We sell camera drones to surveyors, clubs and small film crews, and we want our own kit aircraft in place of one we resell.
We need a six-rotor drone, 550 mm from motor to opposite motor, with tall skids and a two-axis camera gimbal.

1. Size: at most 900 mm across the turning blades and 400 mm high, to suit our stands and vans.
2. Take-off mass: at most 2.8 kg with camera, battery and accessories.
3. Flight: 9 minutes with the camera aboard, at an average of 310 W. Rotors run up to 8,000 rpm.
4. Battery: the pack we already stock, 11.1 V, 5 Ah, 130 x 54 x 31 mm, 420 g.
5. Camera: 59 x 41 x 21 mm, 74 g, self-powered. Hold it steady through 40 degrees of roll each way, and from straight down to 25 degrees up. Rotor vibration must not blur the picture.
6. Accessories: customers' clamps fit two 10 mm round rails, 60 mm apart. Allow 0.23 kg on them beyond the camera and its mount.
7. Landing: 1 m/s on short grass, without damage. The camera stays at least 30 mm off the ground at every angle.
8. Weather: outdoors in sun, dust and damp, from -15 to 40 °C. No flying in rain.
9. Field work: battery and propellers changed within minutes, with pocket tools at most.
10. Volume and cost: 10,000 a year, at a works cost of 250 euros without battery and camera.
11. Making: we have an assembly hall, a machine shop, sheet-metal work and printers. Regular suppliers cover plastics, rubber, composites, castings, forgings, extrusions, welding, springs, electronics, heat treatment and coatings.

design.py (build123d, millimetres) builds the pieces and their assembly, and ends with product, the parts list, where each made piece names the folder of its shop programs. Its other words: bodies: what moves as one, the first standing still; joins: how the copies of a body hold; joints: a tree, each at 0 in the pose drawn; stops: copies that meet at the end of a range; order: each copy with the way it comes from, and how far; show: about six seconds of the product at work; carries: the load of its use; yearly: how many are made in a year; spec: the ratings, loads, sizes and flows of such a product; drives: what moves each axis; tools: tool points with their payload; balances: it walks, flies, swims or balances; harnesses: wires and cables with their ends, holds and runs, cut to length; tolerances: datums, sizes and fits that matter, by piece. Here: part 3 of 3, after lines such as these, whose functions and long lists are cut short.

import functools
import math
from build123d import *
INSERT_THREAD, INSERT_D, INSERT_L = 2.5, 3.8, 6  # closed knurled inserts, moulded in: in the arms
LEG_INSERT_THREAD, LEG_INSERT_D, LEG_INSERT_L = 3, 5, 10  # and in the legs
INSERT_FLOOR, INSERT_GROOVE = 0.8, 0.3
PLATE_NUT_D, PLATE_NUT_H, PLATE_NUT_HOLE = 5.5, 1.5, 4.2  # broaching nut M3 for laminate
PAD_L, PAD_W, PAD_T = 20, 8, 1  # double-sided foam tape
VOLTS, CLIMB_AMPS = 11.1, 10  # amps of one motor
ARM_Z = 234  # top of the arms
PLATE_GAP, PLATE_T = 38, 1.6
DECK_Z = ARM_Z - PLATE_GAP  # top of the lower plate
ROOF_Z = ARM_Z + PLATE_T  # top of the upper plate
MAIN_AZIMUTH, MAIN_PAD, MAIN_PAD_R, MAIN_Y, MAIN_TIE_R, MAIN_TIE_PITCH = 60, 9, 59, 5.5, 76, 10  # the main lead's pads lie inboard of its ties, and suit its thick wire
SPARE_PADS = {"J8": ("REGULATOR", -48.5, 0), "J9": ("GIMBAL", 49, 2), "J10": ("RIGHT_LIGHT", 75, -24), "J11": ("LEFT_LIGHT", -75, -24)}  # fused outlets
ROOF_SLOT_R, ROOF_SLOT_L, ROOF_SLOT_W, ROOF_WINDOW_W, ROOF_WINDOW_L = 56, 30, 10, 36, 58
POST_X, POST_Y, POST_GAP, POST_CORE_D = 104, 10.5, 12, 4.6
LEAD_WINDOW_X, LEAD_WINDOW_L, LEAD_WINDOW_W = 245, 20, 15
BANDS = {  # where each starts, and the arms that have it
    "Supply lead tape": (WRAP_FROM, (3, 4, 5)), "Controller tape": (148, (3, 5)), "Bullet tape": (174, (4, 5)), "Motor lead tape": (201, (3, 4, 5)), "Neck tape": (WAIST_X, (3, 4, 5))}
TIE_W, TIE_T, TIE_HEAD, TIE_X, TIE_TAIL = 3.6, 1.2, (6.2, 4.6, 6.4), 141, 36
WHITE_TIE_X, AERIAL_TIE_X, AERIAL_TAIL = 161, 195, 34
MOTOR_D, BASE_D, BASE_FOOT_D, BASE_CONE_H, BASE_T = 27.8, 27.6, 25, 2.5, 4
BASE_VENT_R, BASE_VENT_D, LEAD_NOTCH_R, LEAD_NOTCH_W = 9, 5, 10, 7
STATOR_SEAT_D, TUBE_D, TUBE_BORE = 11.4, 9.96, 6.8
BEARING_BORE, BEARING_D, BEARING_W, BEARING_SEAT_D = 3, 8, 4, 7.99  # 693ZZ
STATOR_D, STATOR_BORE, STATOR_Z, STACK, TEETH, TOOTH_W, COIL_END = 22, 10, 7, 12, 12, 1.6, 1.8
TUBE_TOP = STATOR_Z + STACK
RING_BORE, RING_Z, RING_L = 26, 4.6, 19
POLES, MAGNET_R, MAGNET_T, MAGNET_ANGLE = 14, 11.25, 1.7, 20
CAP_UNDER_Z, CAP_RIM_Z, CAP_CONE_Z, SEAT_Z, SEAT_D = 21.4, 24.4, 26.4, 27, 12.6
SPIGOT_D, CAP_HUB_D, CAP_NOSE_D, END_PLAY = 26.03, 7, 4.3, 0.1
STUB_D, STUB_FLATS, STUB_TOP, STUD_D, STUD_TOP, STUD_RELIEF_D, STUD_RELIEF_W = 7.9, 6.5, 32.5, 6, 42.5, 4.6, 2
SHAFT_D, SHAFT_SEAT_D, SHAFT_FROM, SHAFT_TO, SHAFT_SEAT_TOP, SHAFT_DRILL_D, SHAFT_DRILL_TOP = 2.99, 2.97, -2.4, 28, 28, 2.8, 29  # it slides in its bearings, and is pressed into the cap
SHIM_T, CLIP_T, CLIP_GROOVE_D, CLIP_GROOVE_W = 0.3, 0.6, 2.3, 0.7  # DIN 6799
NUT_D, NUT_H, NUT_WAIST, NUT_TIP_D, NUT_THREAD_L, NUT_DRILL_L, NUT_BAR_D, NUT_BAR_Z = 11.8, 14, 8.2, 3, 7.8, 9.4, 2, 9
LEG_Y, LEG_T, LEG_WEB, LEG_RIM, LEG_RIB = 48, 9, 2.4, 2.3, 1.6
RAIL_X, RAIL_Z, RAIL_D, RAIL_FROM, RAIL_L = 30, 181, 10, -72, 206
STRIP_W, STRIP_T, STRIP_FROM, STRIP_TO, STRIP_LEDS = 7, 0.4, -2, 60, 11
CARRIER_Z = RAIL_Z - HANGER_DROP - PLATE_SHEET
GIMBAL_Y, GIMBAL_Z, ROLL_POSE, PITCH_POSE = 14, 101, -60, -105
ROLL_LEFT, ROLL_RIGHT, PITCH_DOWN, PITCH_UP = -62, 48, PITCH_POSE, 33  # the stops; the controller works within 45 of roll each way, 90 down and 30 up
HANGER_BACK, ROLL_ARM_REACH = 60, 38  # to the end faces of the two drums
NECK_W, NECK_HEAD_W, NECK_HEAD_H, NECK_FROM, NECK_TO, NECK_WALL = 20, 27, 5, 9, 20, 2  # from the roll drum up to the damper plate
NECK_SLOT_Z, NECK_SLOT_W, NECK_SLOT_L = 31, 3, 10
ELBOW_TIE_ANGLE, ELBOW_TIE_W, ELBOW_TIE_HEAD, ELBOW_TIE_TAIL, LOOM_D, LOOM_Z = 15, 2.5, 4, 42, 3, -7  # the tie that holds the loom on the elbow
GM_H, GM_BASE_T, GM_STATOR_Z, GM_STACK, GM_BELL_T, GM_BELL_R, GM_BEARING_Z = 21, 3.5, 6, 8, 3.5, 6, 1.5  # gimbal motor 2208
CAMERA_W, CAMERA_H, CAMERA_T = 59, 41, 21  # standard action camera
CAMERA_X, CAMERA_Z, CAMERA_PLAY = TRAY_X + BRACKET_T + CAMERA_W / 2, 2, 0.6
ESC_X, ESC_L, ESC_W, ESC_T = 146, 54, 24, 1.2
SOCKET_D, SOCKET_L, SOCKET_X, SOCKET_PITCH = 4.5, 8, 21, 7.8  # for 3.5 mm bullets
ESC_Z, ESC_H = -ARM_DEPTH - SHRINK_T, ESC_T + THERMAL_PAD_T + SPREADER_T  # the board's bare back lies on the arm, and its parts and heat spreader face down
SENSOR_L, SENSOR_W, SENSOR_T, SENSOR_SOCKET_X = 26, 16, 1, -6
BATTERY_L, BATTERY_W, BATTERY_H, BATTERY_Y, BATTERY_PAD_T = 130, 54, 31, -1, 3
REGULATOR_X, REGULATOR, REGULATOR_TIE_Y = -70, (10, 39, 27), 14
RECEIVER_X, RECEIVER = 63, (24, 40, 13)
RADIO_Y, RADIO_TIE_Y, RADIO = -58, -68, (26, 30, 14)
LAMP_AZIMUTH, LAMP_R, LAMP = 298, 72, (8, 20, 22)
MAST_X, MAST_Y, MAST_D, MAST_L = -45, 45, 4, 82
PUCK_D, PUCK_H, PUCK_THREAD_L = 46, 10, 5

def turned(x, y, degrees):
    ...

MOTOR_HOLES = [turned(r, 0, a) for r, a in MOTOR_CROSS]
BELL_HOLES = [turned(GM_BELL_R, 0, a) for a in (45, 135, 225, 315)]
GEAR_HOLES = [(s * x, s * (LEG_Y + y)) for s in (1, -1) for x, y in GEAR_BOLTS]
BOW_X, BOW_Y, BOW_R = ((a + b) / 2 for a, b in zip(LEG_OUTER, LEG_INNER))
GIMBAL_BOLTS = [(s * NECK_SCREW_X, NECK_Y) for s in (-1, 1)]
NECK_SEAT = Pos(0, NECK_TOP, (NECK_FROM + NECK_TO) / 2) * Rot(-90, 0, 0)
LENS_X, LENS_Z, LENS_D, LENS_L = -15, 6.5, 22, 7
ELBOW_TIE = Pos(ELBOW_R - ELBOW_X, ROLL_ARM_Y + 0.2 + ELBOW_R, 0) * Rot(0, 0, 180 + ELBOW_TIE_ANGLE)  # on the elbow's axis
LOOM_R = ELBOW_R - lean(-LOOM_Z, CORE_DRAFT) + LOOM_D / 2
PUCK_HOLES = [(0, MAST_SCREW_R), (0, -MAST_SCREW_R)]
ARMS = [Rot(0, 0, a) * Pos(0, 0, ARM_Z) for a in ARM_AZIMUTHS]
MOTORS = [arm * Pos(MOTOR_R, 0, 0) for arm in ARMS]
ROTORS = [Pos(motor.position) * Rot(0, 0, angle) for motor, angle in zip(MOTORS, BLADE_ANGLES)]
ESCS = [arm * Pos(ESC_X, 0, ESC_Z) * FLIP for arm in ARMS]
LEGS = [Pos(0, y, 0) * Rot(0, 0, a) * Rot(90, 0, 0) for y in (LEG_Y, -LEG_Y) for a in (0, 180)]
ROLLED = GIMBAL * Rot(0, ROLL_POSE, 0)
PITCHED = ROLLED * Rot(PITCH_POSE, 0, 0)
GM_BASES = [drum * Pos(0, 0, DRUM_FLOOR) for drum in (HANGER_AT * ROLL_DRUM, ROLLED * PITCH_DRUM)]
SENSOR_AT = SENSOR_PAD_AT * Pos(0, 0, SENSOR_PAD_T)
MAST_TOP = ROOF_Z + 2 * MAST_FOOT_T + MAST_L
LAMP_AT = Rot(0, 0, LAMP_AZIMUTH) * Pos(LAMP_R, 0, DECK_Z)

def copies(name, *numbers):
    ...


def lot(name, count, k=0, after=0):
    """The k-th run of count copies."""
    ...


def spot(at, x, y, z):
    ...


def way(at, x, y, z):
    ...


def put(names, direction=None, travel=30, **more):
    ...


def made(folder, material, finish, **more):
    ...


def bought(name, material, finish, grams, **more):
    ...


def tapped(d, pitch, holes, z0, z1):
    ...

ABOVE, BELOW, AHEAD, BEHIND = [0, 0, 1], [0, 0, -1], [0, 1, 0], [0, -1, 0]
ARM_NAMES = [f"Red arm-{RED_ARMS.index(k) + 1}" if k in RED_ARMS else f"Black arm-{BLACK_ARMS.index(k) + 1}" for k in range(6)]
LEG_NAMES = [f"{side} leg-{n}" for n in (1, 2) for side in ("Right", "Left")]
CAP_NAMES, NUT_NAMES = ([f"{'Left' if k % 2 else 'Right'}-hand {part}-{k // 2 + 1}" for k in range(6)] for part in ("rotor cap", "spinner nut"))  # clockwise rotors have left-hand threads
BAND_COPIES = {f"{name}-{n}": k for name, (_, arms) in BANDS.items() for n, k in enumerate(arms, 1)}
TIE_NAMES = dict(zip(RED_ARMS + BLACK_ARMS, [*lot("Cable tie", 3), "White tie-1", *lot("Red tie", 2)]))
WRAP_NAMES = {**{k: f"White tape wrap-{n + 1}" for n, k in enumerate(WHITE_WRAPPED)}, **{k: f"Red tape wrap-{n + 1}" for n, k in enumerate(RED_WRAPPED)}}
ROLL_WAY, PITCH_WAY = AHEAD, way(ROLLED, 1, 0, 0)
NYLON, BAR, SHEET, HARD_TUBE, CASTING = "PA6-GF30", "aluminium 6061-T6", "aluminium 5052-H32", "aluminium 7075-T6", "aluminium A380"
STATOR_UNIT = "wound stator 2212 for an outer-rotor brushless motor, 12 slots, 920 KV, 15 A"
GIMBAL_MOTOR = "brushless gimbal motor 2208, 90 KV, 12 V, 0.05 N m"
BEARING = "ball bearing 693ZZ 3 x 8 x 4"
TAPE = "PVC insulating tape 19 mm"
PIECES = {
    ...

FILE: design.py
    "Black arm": made("arm", NYLON, "black plastic"),
    "Motor base": made("motor_base", BAR, "black anodised", threads=tapped(3, 0.5, MOTOR_HOLES, 0, BASE_T)),
    **{f"{hand} rotor cap": made("rotor_cap", BAR, "black anodised", threads=[{"male": True, "d": STUD_D, "pitch": 1, "from": [0, 0, STUB_TOP + STUD_RELIEF_W], "to": [0, 0, STUD_TOP]}])
       for hand in ("Right-hand", "Left-hand")},  # alike but for the hand of the thread: M6 x 1 and M6 x 1 left
    "Rotor ring": made("rotor_ring", "mild steel S235", "blackened steel"),
    "Magnet cage": made("magnet_cage", NYLON, "black plastic"),
    "Motor shaft": made("motor_shaft", "stainless steel 420", "stainless steel"),
    "Anticlockwise propeller": made("anticlockwise_propeller", NYLON, "black plastic"),
    "Clockwise propeller": made("clockwise_propeller", NYLON, "black plastic"),
    **{f"{hand} spinner nut": made("spinner_nut", BAR, finish, threads=tapped(STUD_D, 1, [(0, 0)], 0, NUT_THREAD_L))
       for hand, finish in (("Right-hand", "aluminium"), ("Left-hand", "black anodised"))},  # the colour tells M6 x 1 from M6 x 1 left
    "Speed controller board": made("esc_board", "FR4", "blue paint"),
    "Heat spreader": made("heat_spreader", SHEET, "aluminium"),
    "Gear plate": made("gear_plate", BAR, "black anodised"),
    "Right leg": made("right_leg", NYLON, "black plastic"),
    "Left leg": made("left_leg", NYLON, "black plastic"),
    "Skid": made("skid", HARD_TUBE, "black anodised"),
    "Payload rail": made("rail", BAR, "black anodised"),
    "Black skid sleeve": made("skid_sleeve", "foam", "black foam"),
    "Red skid sleeve": made("skid_sleeve", "foam", "#b03444 foam"),
    "Skid cap": made("skid_cap", "TPE", "black rubber"),
    "Rail cap": made("rail_cap", "TPE", "grey rubber"),
    "Rail ring": made("rail_ring", "rubber EPDM", "black rubber"),
    "Rail hanger": made("rail_hanger", NYLON, "black plastic"),
    "Carrier plate": made("carrier_plate", SHEET, "black anodised"),
    "Upper damper plate": made("upper_damper_plate", SHEET, "black anodised"),
    "Lower damper plate": made("lower_damper_plate", SHEET, "aluminium"),
    "Damper ball": made("damper_ball", "silicone", "#1c2440 rubber"),
    "Gimbal hanger": made("gimbal_hanger", CASTING, "#d4d4d0 paint", threads=[
        {"male": False, "d": 3, "pitch": 0.5, "from": spot(NECK_SEAT, x, 0, 0), "to": spot(NECK_SEAT, x, 0, -NECK_HEAD_H)} for x, _ in GIMBAL_BOLTS]),
    "Roll arm": made("roll_arm", CASTING, "#d4d4d0 paint"),
    "Camera tray": made("camera_tray", SHEET, "aluminium"),
    "Gimbal board": made("gimbal_board", "FR4", "black paint"),
    "Sensor board": made("sensor_board", "FR4", "white paint"),
    "Flight board": made("flight_board", "FR4", "green paint"),
    "Controller case": made("controller_case", "ASA", "orange plastic"),
    "Controller lid": made("controller_lid", "ASA", "orange plastic"),
    "Mast socket": made("mast_socket", BAR, "aluminium"),
    "Mast": made("mast", BAR, "black anodised"),
    "Battery pad": made("battery_pad", "foam", "black foam"),
    "Insert": bought("knurled brass mould-in insert M2.5 x 6, closed", "brass", "brass", 0.35, threads=tapped(INSERT_THREAD, 0.45, [(0, 0)], 0, INSERT_FLOOR - INSERT_L)),
    "Leg insert": bought("knurled brass mould-in insert M3 x 10, closed", "brass", "brass", 1.0, threads=tapped(LEG_INSERT_THREAD, 0.5, [(0, 0)], 0, INSERT_FLOOR - LEG_INSERT_L)),
    "Leg screw with thread lock": {"bought": "ISO10642 M3x10"},
    "Hanger screw with thread lock": {"bought": "ISO4762 M3x8"},
    "Gear screw with thread lock": {"bought": "ISO4762 M3x8"},
    "Mast screw": {"bought": "ISO4762 M3x8", "finish": "stainless steel"},  # non-magnetic, beside the compass
    "Broaching nut": bought("broaching nut M3 for 1.6 mm circuit board, knurled shank, hole 4.2", "stainless steel", "stainless steel", 0.3,
                            threads=tapped(3, 0.5, [(0, 0)], 0.1 - PLATE_T, PLATE_NUT_H)),
    "Mast pin": bought("slotted spring pin ISO 8752 1.5 x 8, A2", "stainless steel", "stainless steel", 0.07),
    "Frame screw": {"bought": "ISO4762 M2.5x6"},  # fitted with medium thread lock
    "Motor screw with thread lock": {"bought": "ISO4762 M3x8"},
    "Bolt": {"bought": "ISO4762 M3x12"},
    "Short bolt": {"bought": "ISO4762 M3x10"},
    "Tube screw": {"bought": "TAPPING 2.2x6.5", "finish": "blackened steel"},
    "Lock nut": {"bought": "ISO10511 M3"},
    "Base screw with thread lock": {"bought": "ISO7380 M3x5", "finish": "blackened steel"},
    "Bell screw with thread lock": {"bought": "ISO10642 M2.5x6", "finish": "blackened steel"},
    "Case screw": {"bought": "TAPPING 2.2x13"},
    "E-clip": {"bought": "DIN6799 2.3"},
    "Hub washer": {"bought": "ISO7089 M6"},
    "Shim": bought("shim washer 3 x 4.4 x 0.3, brass", "brass", "brass", 0.02),  # chosen from 0.1 to 0.5 in steps of 0.05 to set the end play
    "Lock washer": bought("ribbed conical lock washer M6, 6.4 x 10 x 0.7", "spring steel", "zinc steel", 0.25),  # drawn flat
    "Spacer": bought("aluminium round spacer M3 x 3, plain, outside 6", "aluminium", "aluminium", 0.16),
    "Motor stator": bought(STATOR_UNIT, "electrical steel", "#56705a paint", 13),
    "Motor winding": bought(STATOR_UNIT, "copper", "copper", 10),
    "Rotor magnet": bought("neodymium arc magnet N45SH 12 x 4.2 x 1.7, nickel-plated", "neodymium", "nickel", 0.65),
    "Bearing outer ring": bought(BEARING, "bearing steel", "steel", 0.6),
    "Bearing inner ring": bought(BEARING, "bearing steel", "steel", 0.2),
    "Bullet socket": bought("bullet connector socket 3.5 mm, gold-plated, 35 A", "brass", "gold", 0.6),
    "Thermal pad": bought("thermal pad 32 x 22 x 2, soft gap filler, self-adhesive, 3 W/mK", "silicone", "grey rubber", 3.4),  # transistors and chips sink into it
    "Shrink sleeve": bought("heat-shrink sleeve, 35 mm flat, 56 long", "PVC", "black plastic", 1.4, flexible=True),
    "White tape wrap": bought(TAPE + ", white, 1.2 m wound", "PVC", "#ece8dc plastic", 2.3, flexible=True),
    "Red tape wrap": bought(TAPE + ", red, 1.2 m wound", "PVC", "#8c1c22 plastic", 2.3, flexible=True),
    **{name: bought(TAPE + f", white, two turns at radius {x}", "PVC", "#ece8dc plastic", 0.6, flexible=True) for name, (x, _) in BANDS.items()},
    "Cable tie": bought("cable tie 3.6 x 140, nylon, 180 N", "pa66", "black plastic", 0.7, flexible=True),
    "Radio tie": bought("cable tie 3.6 x 140, nylon, 180 N", "pa66", "black plastic", 0.7, flexible=True),  # drawn without its head
    "Regulator tie": bought("cable tie 3.6 x 120, nylon, 180 N", "pa66", "black plastic", 0.5, flexible=True),  # drawn without its head
    "White tie": bought("cable tie 3.6 x 140, white nylon, 180 N", "pa66", "#ece8dc plastic", 0.6, flexible=True),
    "Red tie": bought("cable tie 3.6 x 140, red nylon, 180 N", "pa66", "#8c1c22 plastic", 0.6, flexible=True),
    "Loom tie": bought("cable tie 2.5 x 100, grey nylon, 80 N", "pa66", "#77797b plastic", 0.3, flexible=True),
    "Aerial tie": bought("cable tie 3.6 x 200, nylon, 180 N", "pa66", "black plastic", 0.8, flexible=True),
    "Right light strip": bought("LED strip 12 V 1.2 W, side-bending, self-adhesive, right", "polyimide", "#d8c8a0 plastic", 3, flexible=True),
    "Left light strip": bought("LED strip 12 V 1.2 W, side-bending, self-adhesive, left", "polyimide", "#d8c8a0 plastic", 3, flexible=True),
    "Gimbal motor base": bought(GIMBAL_MOTOR, "aluminium", "aluminium", 6, threads=tapped(3, 0.5, MOTOR_HOLES, 0, GM_BASE_T)),
    "Gimbal motor stator": bought(GIMBAL_MOTOR, "electrical steel", "#56705a paint", 8.5),
    "Gimbal motor winding": bought(GIMBAL_MOTOR, "copper", "copper", 6.5),
    "Gimbal motor bell": bought(GIMBAL_MOTOR, "aluminium and steel", "aluminium", 17, threads=tapped(2.5, 0.45, BELL_HOLES, GM_H, GM_H - GM_BELL_T)),
    "Gimbal bearing outer ring": bought(GIMBAL_MOTOR, "bearing steel", "steel", 0.6),
    "Gimbal bearing inner ring": bought(GIMBAL_MOTOR, "bearing steel", "steel", 0.2),
    "Camera": bought("action camera 59 x 41 x 21, self-powered, records to a card", "ABS", "#c4c6c4 plastic", 74),
    "Camera strap": bought("hook-and-loop strap 10 x 180", "fabric", "grey fabric", 1, flexible=True),  # straps are drawn as closed loops
    "Battery strap": bought("hook-and-loop strap 16 x 220", "fabric", "black fabric", 2.5, flexible=True),
    "Foam tape": bought("double-sided foam tape pad 20 x 8 x 1", "foam", "grey foam", 0.1),
    "Sensor pad": bought("double-sided acrylic foam tape pad 14 x 14 x 2", "foam", "grey foam", 0.3),
    "Regulator": bought("power module: switching regulator 7 to 26 V in, 5 V 3 A out, with 1:10 voltage sense for a 3.3 V input", "aluminium", "#4a4c40 paint", 24),
    "Receiver": bought("radio control receiver 2.4 GHz, PPM, 5 V 0.3 W", "ABS", "black plastic", 12),
    "Telemetry radio": bought("telemetry radio 433 MHz, 5 V 0.5 W, with its whip aerial", "ABS", "black plastic", 12),
    "Whip aerial": bought("telemetry radio 433 MHz, 5 V 0.5 W, with its whip aerial", "ABS", "black plastic", 12),
    "Status lamp": bought("status LED module, 5 V 1 W", "ABS", "dark grey plastic", 8),
    "Satellite receiver": bought("GPS receiver with compass, 46 mm puck, 5 V 0.3 W", "ABS", "dark grey plastic", 21, threads=tapped(3, 0.5, PUCK_HOLES, 0, PUCK_THREAD_L)),
    "Battery": bought("lithium polymer battery 3S 11.1 V 5 Ah 30C with AS150 lead", "lithium polymer", "#d8d8d8 plastic", 420),
}

BODIES = {
    "frame": ["Lower plate-1"],
    **{f"rotor {k + 1}": [
        CAP_NAMES[k], NUT_NAMES[k], *[f"{name}-{k + 1}" for name in ("Rotor ring", "Magnet cage", "Motor shaft", "Shim", "E-clip", "Hub washer", "Lock washer")],
        *lot("Rotor magnet", POLES, k), *lot("Bearing inner ring", 2, k), f"{'Clockwise' if k % 2 else 'Anticlockwise'} propeller-{k // 2 + 1}"] for k in range(6)},
    "roll link": ["Roll arm-1", "Loom tie-1", "Gimbal motor bell-1", "Gimbal motor base-2", "Gimbal motor stator-2", "Gimbal motor winding-2", *lot("Gimbal bearing inner ring", 2),
                  *lot("Gimbal bearing outer ring", 2, 1), *lot("Bell screw with thread lock", 4), *lot("Base screw with thread lock", 4, 1)],
    "pitch link": ["Camera tray-1", "Gimbal motor bell-2", *lot("Gimbal bearing inner ring", 2, 1), *lot("Bell screw with thread lock", 4, 1),
                   "Camera-1", "Camera strap-1", "Sensor board-1", "Sensor pad-1"],
}

def drive_joins(k):
    n, arm_name = k + 1, ARM_NAMES[k]
    return [
        *[[arm_name, name, "overmould"] for name in lot("Insert", 4, k) + lot("Insert", 2, k, 24)],
        [f"Motor stator-{n}", f"Motor base-{n}", "glue"],
        *[[name, f"Motor base-{n}", "press"] for name in lot("Bearing outer ring", 2, k)],
        [f"Motor shaft-{n}", CAP_NAMES[k], "press"], [f"Rotor ring-{n}", CAP_NAMES[k], "press"],
        [f"Rotor ring-{n}", CAP_NAMES[k], "glue"],  # anaerobic retaining compound: in frost the aluminium cap shrinks away from the steel ring
        *[[name, f"Rotor ring-{n}", "glue"] for name in [f"Magnet cage-{n}", *lot("Rotor magnet", POLES, k)]],
        *[[name, f"Speed controller board-{n}", "solder"] for name in lot("Bullet socket", 3, k)],
        [f"Thermal pad-{n}", f"Speed controller board-{n}", "glue"], [f"Heat spreader-{n}", f"Thermal pad-{n}", "glue"],
        [f"Shrink sleeve-{n}", f"Speed controller board-{n}", "crimp"]]  # shrunk on by heat


TAPED_DOWN = ["Controller case-1", "Controller case-1", "Regulator-1", "Receiver-1", "Telemetry radio-1", "Status lamp-1"]
JOINS = [
    *[join for k in range(6) for join in drive_joins(k)],
    *[[tie_name, name, "tie"] for k, tie_name in TIE_NAMES.items() for name in (ARM_NAMES[k], f"Shrink sleeve-{k + 1}")],
    *[[tape, name, "glue"] for k, tape in WRAP_NAMES.items() for name in (ARM_NAMES[k], f"Shrink sleeve-{k + 1}")],
    *[[band, WRAP_NAMES[k], "glue"] for band, k in BAND_COPIES.items()],
    *[[tie_name, name, "tie"] for tie_name in lot("Regulator tie", 2) for name in ("Regulator-1", "Lower plate-1")],
    ["Aerial tie-1", WRAP_NAMES[3], "tie"], ["Radio tie-1", "Telemetry radio-1", "tie"], ["Radio tie-1", "Lower plate-1", "tie"],
    *[[leg_name, name, "overmould"] for k, leg_name in enumerate(LEG_NAMES) for name in lot("Leg insert", 2, k)],
    *[[name, "Lower plate-1" if k < len(GEAR_HOLES) else "Upper plate-1", "press"] for k, name in enumerate(lot("Broaching nut", 10))],
    *[[f"{name} skid sleeve-{n}", f"Skid-{n}", "press"] for name in ("Black", "Red") for n in (1, 2)],
    *[[f"{name}-{k + 1}", f"{tube}-{k % 2 + 1}", "press"] for k in range(4) for name, tube in (("Skid cap", "Skid"), ("Rail cap", "Payload rail"), ("Rail ring", "Payload rail"))],
    ["Right light strip-1", "Right leg-2", "glue"], ["Left light strip-1", "Left leg-2", "glue"],
    *[[name, f"{plate} damper plate-1", "snap"] for name in lot("Damper ball", 4) for plate in ("Upper", "Lower")],
    *[[f"Foam tape-{n}", name, "glue"] for n, unit in enumerate(TAPED_DOWN, 1) for name in (unit, "Lower plate-1")],
    ["Sensor pad-1", "Sensor board-1", "glue"], ["Sensor pad-1", "Camera tray-1", "glue"],
    *[join for n in (1, 2) for join in (["Mast-1", f"Mast socket-{n}", "glue"], [f"Mast pin-{n}", f"Mast socket-{n}", "press"])],
    ["Camera strap-1", "Camera-1", "tie"], ["Camera strap-1", "Camera tray-1", "tie"], ["Loom tie-1", "Roll arm-1", "tie"],
    *[[name, "Upper plate-1", "glue"] for name in lot("Battery pad", 2)],
    *[[strap, name, "tie"] for strap in lot("Battery strap", 2) for name in ("Battery-1", "Upper plate-1")],
]


def arm_steps(k):
    """One arm with its motor and speed controller, built aside."""
    n, outward = k + 1, way(ARMS[k], 1, 0, 0)
    bearings = list(zip(lot("Bearing outer ring", 2, k), lot("Bearing inner ring", 2, k)))
    return [
        {"group": f"bell {n}", "steps": [
            put(CAP_NAMES[k]), put(f"Motor shaft-{n}", BELOW), put(f"Rotor ring-{n}", BELOW), put(f"Magnet cage-{n}", BELOW), put(lot("Rotor magnet", POLES, k), BELOW)]},
        {"group": f"motor {n}", "steps": [
            put(f"Motor base-{n}"), put(list(bearings[0]), BELOW), put(list(bearings[1]), ABOVE), put([f"Motor stator-{n}", f"Motor winding-{n}"], ABOVE),
            put(f"@bell {n}", ABOVE), put(f"Shim-{n}", BELOW), put(f"E-clip-{n}", way(ROTORS[k], -1, 0, 0))]},
        {"group": f"speed controller {n}", "steps": [
            put(f"Speed controller board-{n}"), put(lot("Bullet socket", 3, k), BELOW), put(f"Thermal pad-{n}", BELOW), put(f"Heat spreader-{n}", BELOW),
            put(f"Shrink sleeve-{n}", outward, 65)]},
        {"group": f"arm {n}", "steps": [
            put(ARM_NAMES[k]), put(lot("Insert", 4, k), ABOVE), put(lot("Insert", 2, k, 24), BELOW),  # they leave the mould as one
            put(f"@motor {n}", ABOVE), put(lot("Motor screw with thread lock", 4, k), BELOW, 65)]}]


def gimbal_motor(n):
    return [*[f"Gimbal motor {part}-{n}" for part in ("base", "stator", "winding", "bell")], *lot("Gimbal bearing outer ring", 2, n - 1), *lot("Gimbal bearing inner ring", 2, n - 1)]


AGAINST_PITCH, TRAY_UP, TRAY_DOWN = way(ROLLED, -1, 0, 0), way(PITCHED, 0, 0, 1), way(PITCHED, 0, 0, -1)
ORDER = [
    *[step for k in range(6) for step in arm_steps(k)],
    {"group": "camera mount", "steps": [
        put("Gimbal hanger-1"), put(gimbal_motor(1), AHEAD), put(lot("Base screw with thread lock", 4), BEHIND),
        put("Roll arm-1", AHEAD), put(lot("Bell screw with thread lock", 4), AHEAD, 70),
        put(gimbal_motor(2), PITCH_WAY, 100), put(lot("Base screw with thread lock", 4, 1), AGAINST_PITCH),
        put("Camera tray-1", PITCH_WAY, 80), put(lot("Bell screw with thread lock", 4, 1), PITCH_WAY, 80),
        put("Sensor pad-1", path=[[4 * v for v in TRAY_DOWN], [40 * v for v in PITCH_WAY]]), put("Sensor board-1", path=[[4 * v for v in TRAY_DOWN], [40 * v for v in PITCH_WAY]]),
        put("Lower damper plate-1", ABOVE), put(lot("Hanger screw with thread lock", 2), ABOVE), put(lot("Damper ball", 4), ABOVE)]},
    *[{"group": f"hanger {n}", "steps": [put(f"Rail hanger-{n}"), put(f"Rail ring-{n}", AHEAD)]} for n in (1, 2, 3, 4)],
    {"group": "gimbal", "steps": [
        put("Carrier plate-1"), put("Upper damper plate-1", BELOW), put(lot("Spacer", 4), ABOVE), put("Gimbal board-1", ABOVE),
        *[put(f"@hanger {n}", ABOVE) for n in (1, 2, 3, 4)], put(lot("Bolt", 4) + lot("Short bolt", 4), ABOVE),
        put(lot("Lock nut", 8), BELOW), put("@camera mount", BELOW), put("Loom tie-1", in_place="tied")]},
    *[{"group": f"leg {k + 1}", "steps": [put(name), put(lot("Leg insert", 2, k), ABOVE)]} for k, name in enumerate(LEG_NAMES)],  # they leave the mould as one
    *[{"group": name, "steps": [
        put(f"Gear plate-{k + 1}"), put(f"@leg {2 * k + 1}", BELOW), put(f"@leg {2 * k + 2}", BELOW),
        put(lot("Leg screw with thread lock", 4, k), ABOVE)]} for k, name in enumerate(("front legs", "rear legs"))],
    {"group": "landing gear", "steps": [
        put("@rear legs"), put(lot("Payload rail", 2), AHEAD, 40), put("@gimbal", AHEAD, 190), put("@front legs", AHEAD, 120), put(lot("Skid", 2), AHEAD, 240),
        put(copies("Tube screw", 1, 3), [-1, 0, 0]), put(copies("Tube screw", 2, 4), [1, 0, 0]), put(copies("Tube screw", 5, 6), BELOW),
        put(lot("Black skid sleeve", 2), AHEAD, 130), put(lot("Red skid sleeve", 2), BEHIND, 130),
        put(lot("Skid cap", 2) + lot("Rail cap", 2), AHEAD), put(lot("Skid cap", 2, 1) + lot("Rail cap", 2, 1), BEHIND),
        put(["Right light strip-1", "Left light strip-1"], BEHIND, 140)]},
    {"group": "flight controller", "steps": [put("Controller case-1"), put("Flight board-1", ABOVE), put("Controller lid-1", ABOVE), put(lot("Case screw", 4), ABOVE)]},
    {"group": "mast head", "steps": [put("Satellite receiver-1"), put("Mast socket-2", BELOW), put(lot("Mast screw", 2, 1), BELOW)]},
    {"group": "roof", "steps": [
        put("Upper plate-1"), put(lot("Broaching nut", 2, 4), BELOW), put(lot("Battery pad", 2), ABOVE), put("Mast socket-1", ABOVE), put(lot("Mast screw", 2), ABOVE),
        put("Mast-1", ABOVE), put("@mast head", ABOVE), put(lot("Mast pin", 2), [-1, 0, 0])]},
    put("Lower plate-1"), put(lot("Broaching nut", 8), ABOVE), put(lot("Foam tape", 6), ABOVE),
    put(["Telemetry radio-1", "Whip aerial-1"], ABOVE), put("Radio tie-1", in_place="tied"),
    *[step for k in range(6) for step in (put(f"@arm {k + 1}", ABOVE, 60), put(lot("Frame screw", 2, k, 24), BELOW))],
    put("@landing gear", BELOW, 40), put(lot("Gear screw with thread lock", 8), BELOW, 40),
    put("@flight controller", ABOVE, 60), put(["Regulator-1", "Receiver-1", "Status lamp-1"], ABOVE, 60), put(lot("Regulator tie", 2), in_place="tied"),
    *[put(f"@speed controller {k + 1}", path=[[0, 0, -5], way(ARMS[k], 0, 40, 0)]) for k in range(6)],
    put(list(WRAP_NAMES.values()), in_place="wound"), put([*TIE_NAMES.values(), "Aerial tie-1"], in_place="tied"),
    put(list(BAND_COPIES), in_place="wound"),
    put("@roof", ABOVE), put(lot("Frame screw", 24), ABOVE, 80),
    put("Camera-1", TRAY_UP, 160), put("Camera strap-1", in_place="wound"),
    put("Battery-1", BEHIND, 150), put(lot("Battery strap", 2), in_place="threaded"),
    put(lot("Anticlockwise propeller", 3) + lot("Clockwise propeller", 3), ABOVE), put(lot("Hub washer", 6), ABOVE),
    put(lot("Lock washer", 6), ABOVE), put(NUT_NAMES, ABOVE),
]

# ---------------------------------------------------------------- wiring
# VBAT  11.1 V from the battery (PACK) through its AS150 anti-spark plug (90 A), AWG8 silicone wire (68 A) and an 80 A fuse on the lower plate:
#       32 A in hover, 61 A for the seconds of a hard climb, 90 A for one second. Every lead that leaves the plate has a fuse of its own:
#       20 A for each arm (AWG16 silicone, 21 A), 3 A for the regulator, 1.5 A for the gimbal and 0.5 A for each light
#       The battery has no protection circuit: flight board and speed controllers measure it, for their firmware to land or cut off in time
# +5V   3 A from the regulator to the flight board, which takes 0.5 A. Receiver, satellite receiver, radio and lamp each hang on a switch that limits a short to 1 A
# +3V3  from a regulator on each of the flight, gimbal and speed controller boards: under 0.1 A
# Rotor motors: 15 A at full throttle from a speed controller each, by "Supply", "Throttle" and "Motor" 1 to 6
# Gimbal motors: a 2.5 A bridge each on the gimbal board, by "Roll motor" and "Camera mount", which also reaches the tray's sensor
# There are no brakes and no stop button: the pilot disarms by radio, and the AS150 plug cuts everything
PLATE, FLIGHT_BOARD, GIMBAL_BOARD = "Lower plate-1", "Flight board-1", "Gimbal board-1"
LEAD_Z = ESC_Z - ESC_T - 1.5  # under the arm
MAIN_AT, MAIN_AMPS = Rot(0, 0, MAIN_AZIMUTH) * Pos(0, MAIN_Y, DECK_Z), 6 * CLIMB_AMPS + 1.3
MAIN_PLUG = {"by": "AS150", "at": spot(MAIN_AT, 101, 0, 56), "row": way(MAIN_AT, 0, -1, 0)}
GEAR_FITTED, ROOF_FITTED = "Gear screw with thread lock-8", "Frame screw-24"
MOTOR_LEAD_PITCH = 2.4
MOTOR_LEAD_WAY = [*[(x, MOTOR_LEAD_PITCH, z) for x, z in ((254, 1.8), (LEAD_WINDOW_X, -5.5), (235, -9.2), (208, -10.5))], (200, 4, -11), (193, 7.2, -13.2)]
THROTTLE_LENGTHS = [100, 105, 95, 100, 105, 95]
POWER, PHASE_COLOURS = {"PACK": "red", "GND": "black"}, {"A": "red", "B": "blue", "C": "black"}


def port(board, ref, **more):
    return {"board": board, "ref": ref, **more}


def lead(copy, at, out, **more):
    return {"on": copy, "by": "lead", "at": at, "out": out, **more}


def cores(size, amps, colours, first="a", second="b"):
    """Pin to like pin; colours are listed by net, from pin 1 on."""
    return [[net, f"{first}.{pin}", f"{second}.{pin}", f"{size} {colour}", amps] for pin, (net, colour) in enumerate(colours.items(), 1)]


def link(name, after, a, b, via, wires, cover=None, **holds):
    """A harness with two ends."""
    run = ["a", *via, "b"]
    return {"name": name, "after": after, "ends": {"a": a, "b": b}, "holds": holds, "runs": [{"via": run, "cover": cover} if cover else run], "wires": wires}


def arm_wiring(k):
    n, at = k + 1, ARMS[k]
    esc, step, inward, rising = f"Speed controller board-{n}", f"@speed controller {n}", way(at, -1, 0, 0), way(at, 0.5, 0, 0.87)
    unsleeved = f"Heat spreader-{n}"  # the leads are soldered to the board before its sleeve is shrunk on
    hand = (-1) ** k  # the two outer phases change places on the clockwise motors
    sides = dict(zip(PHASE_COLOURS, (-hand, 0, hand)))
    return [
        {"name": f"Supply {n}", "after": unsleeved,
         "ends": {"plus": port(PLATE, f"J{n}", out=rising, after=step), "minus": port(PLATE, f"J{20 + n}", out=rising, after=step), "inlet": port(esc, "J1", out=inward)},
         "holds": {"arch": {"at": spot(at, POST_X + 2, 0, LEAD_Z - 2), "along": way(at, 0.95, 0, 0.3)}},
         "runs": [["plus", 35, "arch"], ["minus", 35, "arch"], ["arch", 15, "inlet"]],
         "wires": [[f"ARM{n}>VBAT", "plus.1", "inlet.1", "AWG16 silicone red", CLIMB_AMPS], ["GND", "minus.1", "inlet.2", "AWG16 silicone black", CLIMB_AMPS]]},
        link(f"Throttle {n}", unsleeved, port(FLIGHT_BOARD, f"J{n}", keyed="numbered sleeve", after=step), port(esc, "J2", out=inward),
             [THROTTLE_LENGTHS[k], spot(at, 45, 4, -10), spot(at, 80, 4.5, -13), "post", 18],
             [[f"PWM{n}>PWM", "a.1", "b.1", "AWG26 white", 0.01], ["GND", "a.2", "b.2", "AWG26 black", 0.01]], "twisted",
             post={"tie": ARM_NAMES[k], "at": spot(at, POST_X, 4.7, LEAD_Z), "along": way(at, 1, 0, 0), "after": step}),
        {"name": f"Motor {n}", "after": step,  # the three leads are laid flat under the arm
         "ends": {"motor": lead(f"Motor winding-{n}", spot(MOTORS[k], -9, 0, STATOR_Z - COIL_END), way(at, -0.6, 0, -0.8), row=way(at, 0, hand, 0), pitch=MOTOR_LEAD_PITCH),
                  **{phase: {"on": f"Bullet socket-{3 * k + 2 + side}", "by": "bullet", "out": way(at, 1, 0, 0), "row": way(at, 0, -1, 0),
                             "at": spot(ESCS[k], SOCKET_X + SOCKET_L, -side * SOCKET_PITCH, ESC_T + SOCKET_D / 2 - 0.1)} for phase, side in sides.items()}},
         "holds": {},
         "runs": [{"via": ["motor", 83, *[spot(at, x, side * y, z) for x, y, z in MOTOR_LEAD_WAY], phase], "dressed": True} for phase, side in sides.items()],
         "wires": [[f"PHASE_{phase}", f"motor.{pin}", f"{phase}.1", f"AWG18 silicone {colour}", CLIMB_AMPS] for pin, (phase, colour) in enumerate(PHASE_COLOURS.items(), 1)]}]


def fused(ref, becomes=""):
    return {SPARE_PADS[ref][0] + becomes: "red", "GND": "black"}


def phases(axis):
    return {f"{axis}_{phase}": colour for phase, colour in PHASE_COLOURS.items()}


def gimbal_lead(k):
    at = GM_BASES[k]
    return lead(f"Gimbal motor base-{k + 1}", spot(at, -MOTOR_D / 2, 0, GM_BASE_T / 2), way(at, -1, 0, 0), row=way(at, 0, 1, 0), pitch=1.2)


HANGER_Y = GIMBAL_Y - HANGER_BACK
REGULATOR_FACE, PUCK_AT = REGULATOR_X + REGULATOR[0] / 2, Pos(MAST_X, MAST_Y, MAST_TOP) * Rot(0, 0, 290)
STRIP_X, STRIP_Y, STRIP_Z = spot(LEGS[2] * Pos(BOW_X, BOW_Y), *turned(BOW_R, 0, STRIP_TO), LEG_T / 2)
HARNESSES = [
    *[harness for k in range(6) for harness in arm_wiring(k)],
    {"name": "Main lead", "after": PLATE,
     "ends": {"plus": port(PLATE, "J7", out=way(MAIN_AT, 1, -0.15, 0.2)), "minus": port(PLATE, "J27", out=way(MAIN_AT, 1, 0.15, 0.2)),
              "b": {**MAIN_PLUG, "out": BELOW, "mates": "Battery lead.b"}},
     "holds": {f"{pole} tie": {"tie": PLATE, "at": spot(MAIN_AT, MAIN_TIE_R, side * MAIN_TIE_PITCH / 2, 3.6), "along": way(MAIN_AT, 1, -0.13 * side, 0.1)}
               for pole, side in (("plus", 1), ("minus", -1))},
     "runs": [[pole, 16.6, f"{pole} tie", 39, "b"] for pole in ("plus", "minus")],
     "wires": [["PACK", "plus.1", "b.1", "AWG8 silicone red", MAIN_AMPS], ["GND", "minus.1", "b.2", "AWG8 silicone black", MAIN_AMPS]]},
    link("Battery lead", "Battery strap-2", lead("Battery-1", [0, BATTERY_Y + BATTERY_L / 2, ROOF_Z + 16], [0.1, 0.8, 0.6], row=[1, 0, 0]),
         {**MAIN_PLUG, "out": ABOVE, "mates": "Main lead.b"}, [110, [22, 90, ROOF_Z + 60]], cores("AWG8 silicone", MAIN_AMPS, POWER)),
    link("Regulator input", "Regulator-1", port(PLATE, "J8", out=ABOVE), lead("Regulator-1", [REGULATOR_FACE, -8, DECK_Z + 12], [1, 0, 0]), [26], cores("AWG22 silicone", 1.5, fused("J8"))),
    link("Regulator output", "Regulator-1", port(FLIGHT_BOARD, "J7"), lead("Regulator-1", [REGULATOR_FACE, -3, DECK_Z + 22], [1, 0, 0]),
         [62, [-28, 3, ARM_Z - 9]],
         [[net, f"a.{pin}", f"b.{pin}", f"AWG26 silicone {colour}", 0.5]
          for pin, (net, colour) in enumerate((("+5V", "red"), ("+5V", "red"), ("VSENSE", "orange"), ("GND", "black"), ("GND", "black")), 1)]),
    link("Receiver", "Receiver-1", port(FLIGHT_BOARD, "J10", keyed="label"),
         {"on": "Receiver-1", "by": "Dupont 3", "at": [RECEIVER_X - 6, RECEIVER[1] / 2, DECK_Z + PAD_T + RECEIVER[2] / 2], "out": AHEAD, "row": BELOW},
         [75, [15, 27, ARM_Z - 11], [45, 44, DECK_Z + 11]],
         [["RC_5V", "a.1", "b.2", "AWG26 red", 0.06], ["PPM", "a.2", "b.1", "AWG26 white", 0.01], ["GND", "a.3", "b.3", "AWG26 black", 0.06]]),
    link("Right aerial", ROOF_FITTED, lead("Receiver-1", [ROOF_SLOT_R, -10, DECK_Z + PAD_T + RECEIVER[2]], ABOVE),
         {"by": "open", "at": spot(ARMS[5], TIE_X + 16, 0, 4), "out": way(ARMS[5], -1, 0, -0.1)},
         [120, [ROOF_SLOT_R, -11, ROOF_Z], spot(ARMS[5], 85, 0, 16), "arm", 26], cores("AWG28 PTFE", 0, {"RF1": "grey"}),
         arm={"by": "tape", "on": "Supply lead tape-3", "at": spot(ARMS[5], TIE_X - 10, 0, 1.1), "along": way(ARMS[5], 1, 0, 0)}),
    link("Left aerial", ROOF_FITTED, lead("Receiver-1", [RECEIVER_X - 7, -RECEIVER[1] / 2, DECK_Z + 10], BEHIND),
         {"by": "open", "at": spot(ARMS[3], AERIAL_TIE_X, -49, -0.3), "out": way(ARMS[3], 0, 1, -0.18)},
         [100, [0, -36, DECK_Z + 6], "deck", 135, spot(ARMS[3], POST_X, 19, -8), spot(ARMS[3], 128, 9, 4), "arm", 61, spot(ARMS[3], AERIAL_TIE_X - 5, -14, 2), "tail", 20],
         cores("AWG28 PTFE", 0, {"RF2": "grey"}),
         deck={"by": "tape", "on": PLATE, "at": [-28, -41, DECK_Z + 0.7], "along": [-1, -0.3, 0]},
         arm={"by": "tape", "on": "Controller tape-1", "at": spot(ARMS[3], 160, 4, 1.1), "along": way(ARMS[3], 1, -0.2, 0)},
         tail={"by": "tape", "on": "Aerial tie-1", "at": spot(ARMS[3], AERIAL_TIE_X, -30, -4), "along": way(ARMS[3], 0, -1, 0.18)}),
    link("Telemetry", "Receiver-1", port(FLIGHT_BOARD, "J11"),
         {"on": "Telemetry radio-1", "by": "JST GH 4", "at": [0, RADIO_Y + RADIO[1] / 2 - 5, DECK_Z + PAD_T + RADIO[2]], "out": ABOVE, "row": [-1, 0, 0]},
         [42], cores("AWG28 silicone", 0.1, {"RADIO_5V": "red", "RADIO_TX": "yellow", "RADIO_RX": "green", "GND": "black"}), "twisted"),
    link("Lamp", "Status lamp-1", port(FLIGHT_BOARD, "J12", keyed="label"), lead("Status lamp-1", spot(LAMP_AT, -LAMP[0] / 2, 0, 15), way(LAMP_AT, -1, 0, 0)),
         [58], cores("AWG28 silicone", 0.2, {"LAMP_5V": "red", "LAMP": "white", "GND": "black"})),
    link("Satellite receiver", "Mast pin-2", port(FLIGHT_BOARD, "J9", after="@roof"), lead("Satellite receiver-1", spot(PUCK_AT, PUCK_D / 2, 0, 4), way(PUCK_AT, 1, 0, 0)),
         [130, [-14, 23, ARM_Z - 10], [-44, 14, ARM_Z - 16], [-ROOF_SLOT_R, 10, ROOF_Z], "mast", 90, spot(PUCK_AT, 38, 8, -14)],
         cores("AWG28 silicone", 0.06, {"GPS_5V": "red", "GPS_TX": "yellow", "GPS_RX": "green", "COMPASS_SCL": "blue", "COMPASS_SDA": "white", "GND": "black"}), "sleeve",
         mast={"tie": "Mast-1", "at": [MAST_X + 1.4, MAST_Y - 3.8, ROOF_Z + 38], "along": ABOVE}),
    *[link(f"{name} light", GEAR_FITTED, port(PLATE, ref, out=[side * 0.7, 0.6, 0.4]),
           lead(f"{name} light strip-1", [side * STRIP_X, STRIP_Y - STRIP_T, STRIP_Z], [side * 0.45, -0.25, 0.86]),
           [70, [side * 87, -17, DECK_Z - 2], [side * 86, -36, DECK_Z - 10], [side * 80, -50, DECK_Z - 11], "leg", 10], cores("AWG26 silicone", 0.1, fused(ref)),
           leg={"by": "glue", "on": f"{name} leg-2", "at": [side * (STRIP_X + 4.5), STRIP_Y - 1.3, STRIP_Z + 8], "along": [-side * 0.55, 0, -0.83]})
      for name, ref, side in (("Right", "J10", 1), ("Left", "J11", -1))],
    link("Gimbal supply", "@camera mount", port(PLATE, "J9", out=[-0.5, 0, 0.87], after=GEAR_FITTED), port(GIMBAL_BOARD, "J1"),
         [48, [41, 2, DECK_Z], [RAIL_X, 0, DECK_Z - 6]], cores("AWG26 silicone", 0.7, fused("J9", ">VBAT"))),
    link("Tilt", "@camera mount", port(FLIGHT_BOARD, "J8", keyed="yellow sleeve", after="@flight controller"), port(GIMBAL_BOARD, "J2", keyed="label"),
         [90, [28, -2, ARM_Z - 9], [40, 9, DECK_Z], [RAIL_X, 8, DECK_Z - 6]],
         [["TILT", "a.1", "b.1", "AWG26 silicone yellow", 0.01], ["GND", "a.2", "b.3", "AWG26 silicone black", 0.01]], "twisted"),
    link("Roll motor", "@camera mount", port(GIMBAL_BOARD, "J3", keyed="label"), gimbal_lead(0),
         [65, [4, HANGER_Y + 1, CARRIER_Z - 4], "hanger", 19.5], cores("AWG28 silicone", 0.5, phases("ROLL")),
         hanger={"tie": "Gimbal hanger-1", "at": [-3, HANGER_Y + NECK_FROM - 1.5, GIMBAL_Z + NECK_SLOT_Z + 2], "along": [0.1, -0.2, -1]}),
    {"name": "Camera mount", "after": "@camera mount",  # it crosses the roll axis behind the drum
     "ends": {"bridge": port(GIMBAL_BOARD, "J4", keyed="label"), "bus": port(GIMBAL_BOARD, "J5"), "motor": gimbal_lead(1),
              "sensor": port("Sensor board-1", "J1", out=way(SENSOR_AT, -0.95, 0, 0.3))},
     "holds": {"hanger": {"tie": "Gimbal hanger-1", "at": [7.5, HANGER_Y + NECK_FROM - 1.9, GIMBAL_Z + NECK_SLOT_Z + 3], "along": [0, -0.25, -1]},
               "arm": {"by": "Loom tie-1", "at": spot(ROLLED * ELBOW_TIE, LOOM_R, 0, LOOM_Z), "along": way(ROLLED * ELBOW_TIE, 0, -1, 0), "after": "Loom tie-1"},
               "relief": {"tie": "Sensor board-1", "at": spot(SENSOR_AT, 1.5 - SENSOR_L / 2, 0, SENSOR_T + 1.3), "along": PITCH_WAY}},
     "runs": [["bridge", 68, [-5, HANGER_Y - 1, CARRIER_Z], "hanger"], ["bus", 63, [3, HANGER_Y - 1, CARRIER_Z], "hanger"],
              {"via": ["hanger", 92, [6, HANGER_Y - 3.5, GIMBAL_Z + 12], [2, HANGER_Y - 3.5, GIMBAL_Z - 12], "arm"], "cover": "braid"},
              ["arm", 18, "motor"], ["arm", 85, spot(ROLLED, -26, -17, -14.5), spot(ROLLED, -12, -20, -12), spot(ROLLED, 4, -28, 4), "relief", 4.7, "sensor"]],
     "wires": [*cores("AWG30 silicone", 0.5, phases("PITCH"), "bridge", "motor"),
               *cores("AWG30 silicone", 0.01, {"+3V3": "red", "SCL": "blue", "SDA": "white", "GND": "black"}, "bus", "sensor")]},
]


def spin(turns):
    return {f"rotor {k + 1}": 360 * turns * (-1) ** k for k in range(6)}


product = {
    "name": "Hexacopter drone, 550 mm, with skids and a two-axis camera gimbal",
    "yearly": 10000,
    "pieces": PIECES,
    "bodies": BODIES,
    "joins": JOINS,
    "joints": [
        *[{"name": f"rotor {k + 1}", "type": "hinge", "on": "frame", "moves": f"rotor {k + 1}", "at": spot(MOTORS[k], 0, 0, TUBE_TOP / 2), "axis": ABOVE} for k in range(6)],
        {"name": "roll", "type": "hinge", "on": "frame", "moves": "roll link", "at": spot(GM_BASES[0], 0, 0, GM_STATOR_Z), "axis": ROLL_WAY,
         "range": [ROLL_LEFT - ROLL_POSE, ROLL_RIGHT - ROLL_POSE]},
        {"name": "pitch", "type": "hinge", "on": "roll link", "moves": "pitch link", "at": spot(GM_BASES[1], 0, 0, GM_STATOR_Z), "axis": PITCH_WAY,
         "range": [PITCH_DOWN - PITCH_POSE, PITCH_UP - PITCH_POSE]}],
    "stops": [*[{"joint": "roll", "at": stop - ROLL_POSE, "between": ["Roll arm-1", "Gimbal hanger-1"]} for stop in (ROLL_LEFT, ROLL_RIGHT)],
              *[{"joint": "pitch", "at": stop - PITCH_POSE, "between": ["Camera tray-1", "Roll arm-1"]} for stop in (PITCH_DOWN, PITCH_UP)]],
    "drives": [
        *[{"joint": f"rotor {n}", "by": [f"Motor stator-{n}", f"Rotor ring-{n}"], "rated": 0.1, "peak": 0.15, "speed": 48000} for n in range(1, 7)],
        *[{"joint": joint, "by": [f"Gimbal motor stator-{n}", f"Gimbal motor bell-{n}"], "rated": 0.035, "peak": 0.05, "speed": speed}
          for n, joint, speed in ((1, "roll", 120), (2, "pitch", 60))]],
    "tools": [{"on": "Camera-1", "at": spot(PITCHED, CAMERA_X + LENS_X, CAMERA_T / 2 + LENS_L - 2, CAMERA_Z + LENS_Z), "payload_kg": 0},  # the camera, drawn as a piece, is the gimbal's whole load
              {"on": "Payload rail-1", "at": [0, 0, RAIL_Z], "payload_kg": 0.23}],  # 2.5 kg at take-off with it; the rotors lift twice that
    "balances": True,
    "carries": [{"on": lot("Payload rail", 2), "newtons": 5.6}],
    "tolerances": {
        "Motor base": {"general": "ISO 2768-mK", "datums": [[-BASE_VENT_R / 2, BASE_VENT_R / 2 - 2, 0], [0, 0, BEARING_W / 2]],
                       "features": [*[{"at": [0, 0, z], "size": "JS6", "position": 0.02, "ra": 0.8} for z in (BEARING_W / 2, TUBE_TOP - BEARING_W / 2)],
                                    {"at": [TUBE_D / 2, 0, STATOR_Z + STACK / 2], "size": "h7", "position": 0.02},
                                    *[{"at": [(TUBE_BORE + BEARING_D) / 4, 0, z], "place": 0.03} for z in (BEARING_W, TUBE_TOP - BEARING_W)]]},
        "Motor shaft": {"datums": [[0, 0, SHAFT_TO], [SHAFT_D / 2, 0, STATOR_Z]],
                        "features": [{"at": [SHAFT_D / 2, 0, STATOR_Z], "size": "h6", "ra": 0.4},
                                     {"at": [(SHAFT_D + CLIP_GROOVE_D) / 4, 0, -SHIM_T - CLIP_T], "place": 0.03}]},
        **{f"{hand} rotor cap": {
            "datums": [[(SHAFT_D + CAP_NOSE_D) / 4, 0, TUBE_TOP + END_PLAY], [SHAFT_SEAT_D / 2, 0, CAP_UNDER_Z - 1]],
            "features": [{"at": [SPIGOT_D / 2, 0, RING_Z + RING_L - 1], "size": [-0.007, 0.007]}, {"at": [SHAFT_SEAT_D / 2, 0, CAP_UNDER_Z - 1], "size": [-0.003, 0.003]},
                         {"at": [(SHAFT_SEAT_D + SHAFT_DRILL_D) / 4, 0, SHAFT_SEAT_TOP], "place": 0.03}]} for hand in ("Right-hand", "Left-hand")},
        "Rotor ring": {"features": [{"at": [RING_BORE / 2, 0, RING_L - 1], "size": [-0.007, 0.007]}]}},
    "order": ORDER,
    "harnesses": HARNESSES,
    "show": [
        {"move": {**spin(3), "roll": -ROLL_POSE, "pitch": -PITCH_POSE}, "seconds": 1.5},
        {"move": {**spin(8), "roll": -ROLL_POSE + 30, "pitch": -PITCH_POSE + 25}, "seconds": 1.5, "steady": True},
        {"move": {**spin(13), "roll": -ROLL_POSE, "pitch": -PITCH_POSE - 80}, "seconds": 1.5, "steady": True},
        {"move": {**spin(18), "roll": -ROLL_POSE - 30, "pitch": -PITCH_POSE - 15}, "seconds": 1.5, "steady": True}],
    "spec": {"grams": 2130, "volts": VOLTS, "watts": 310, "run_hours": 0.15, "rpm": 8000, "use": "outdoor"},
}
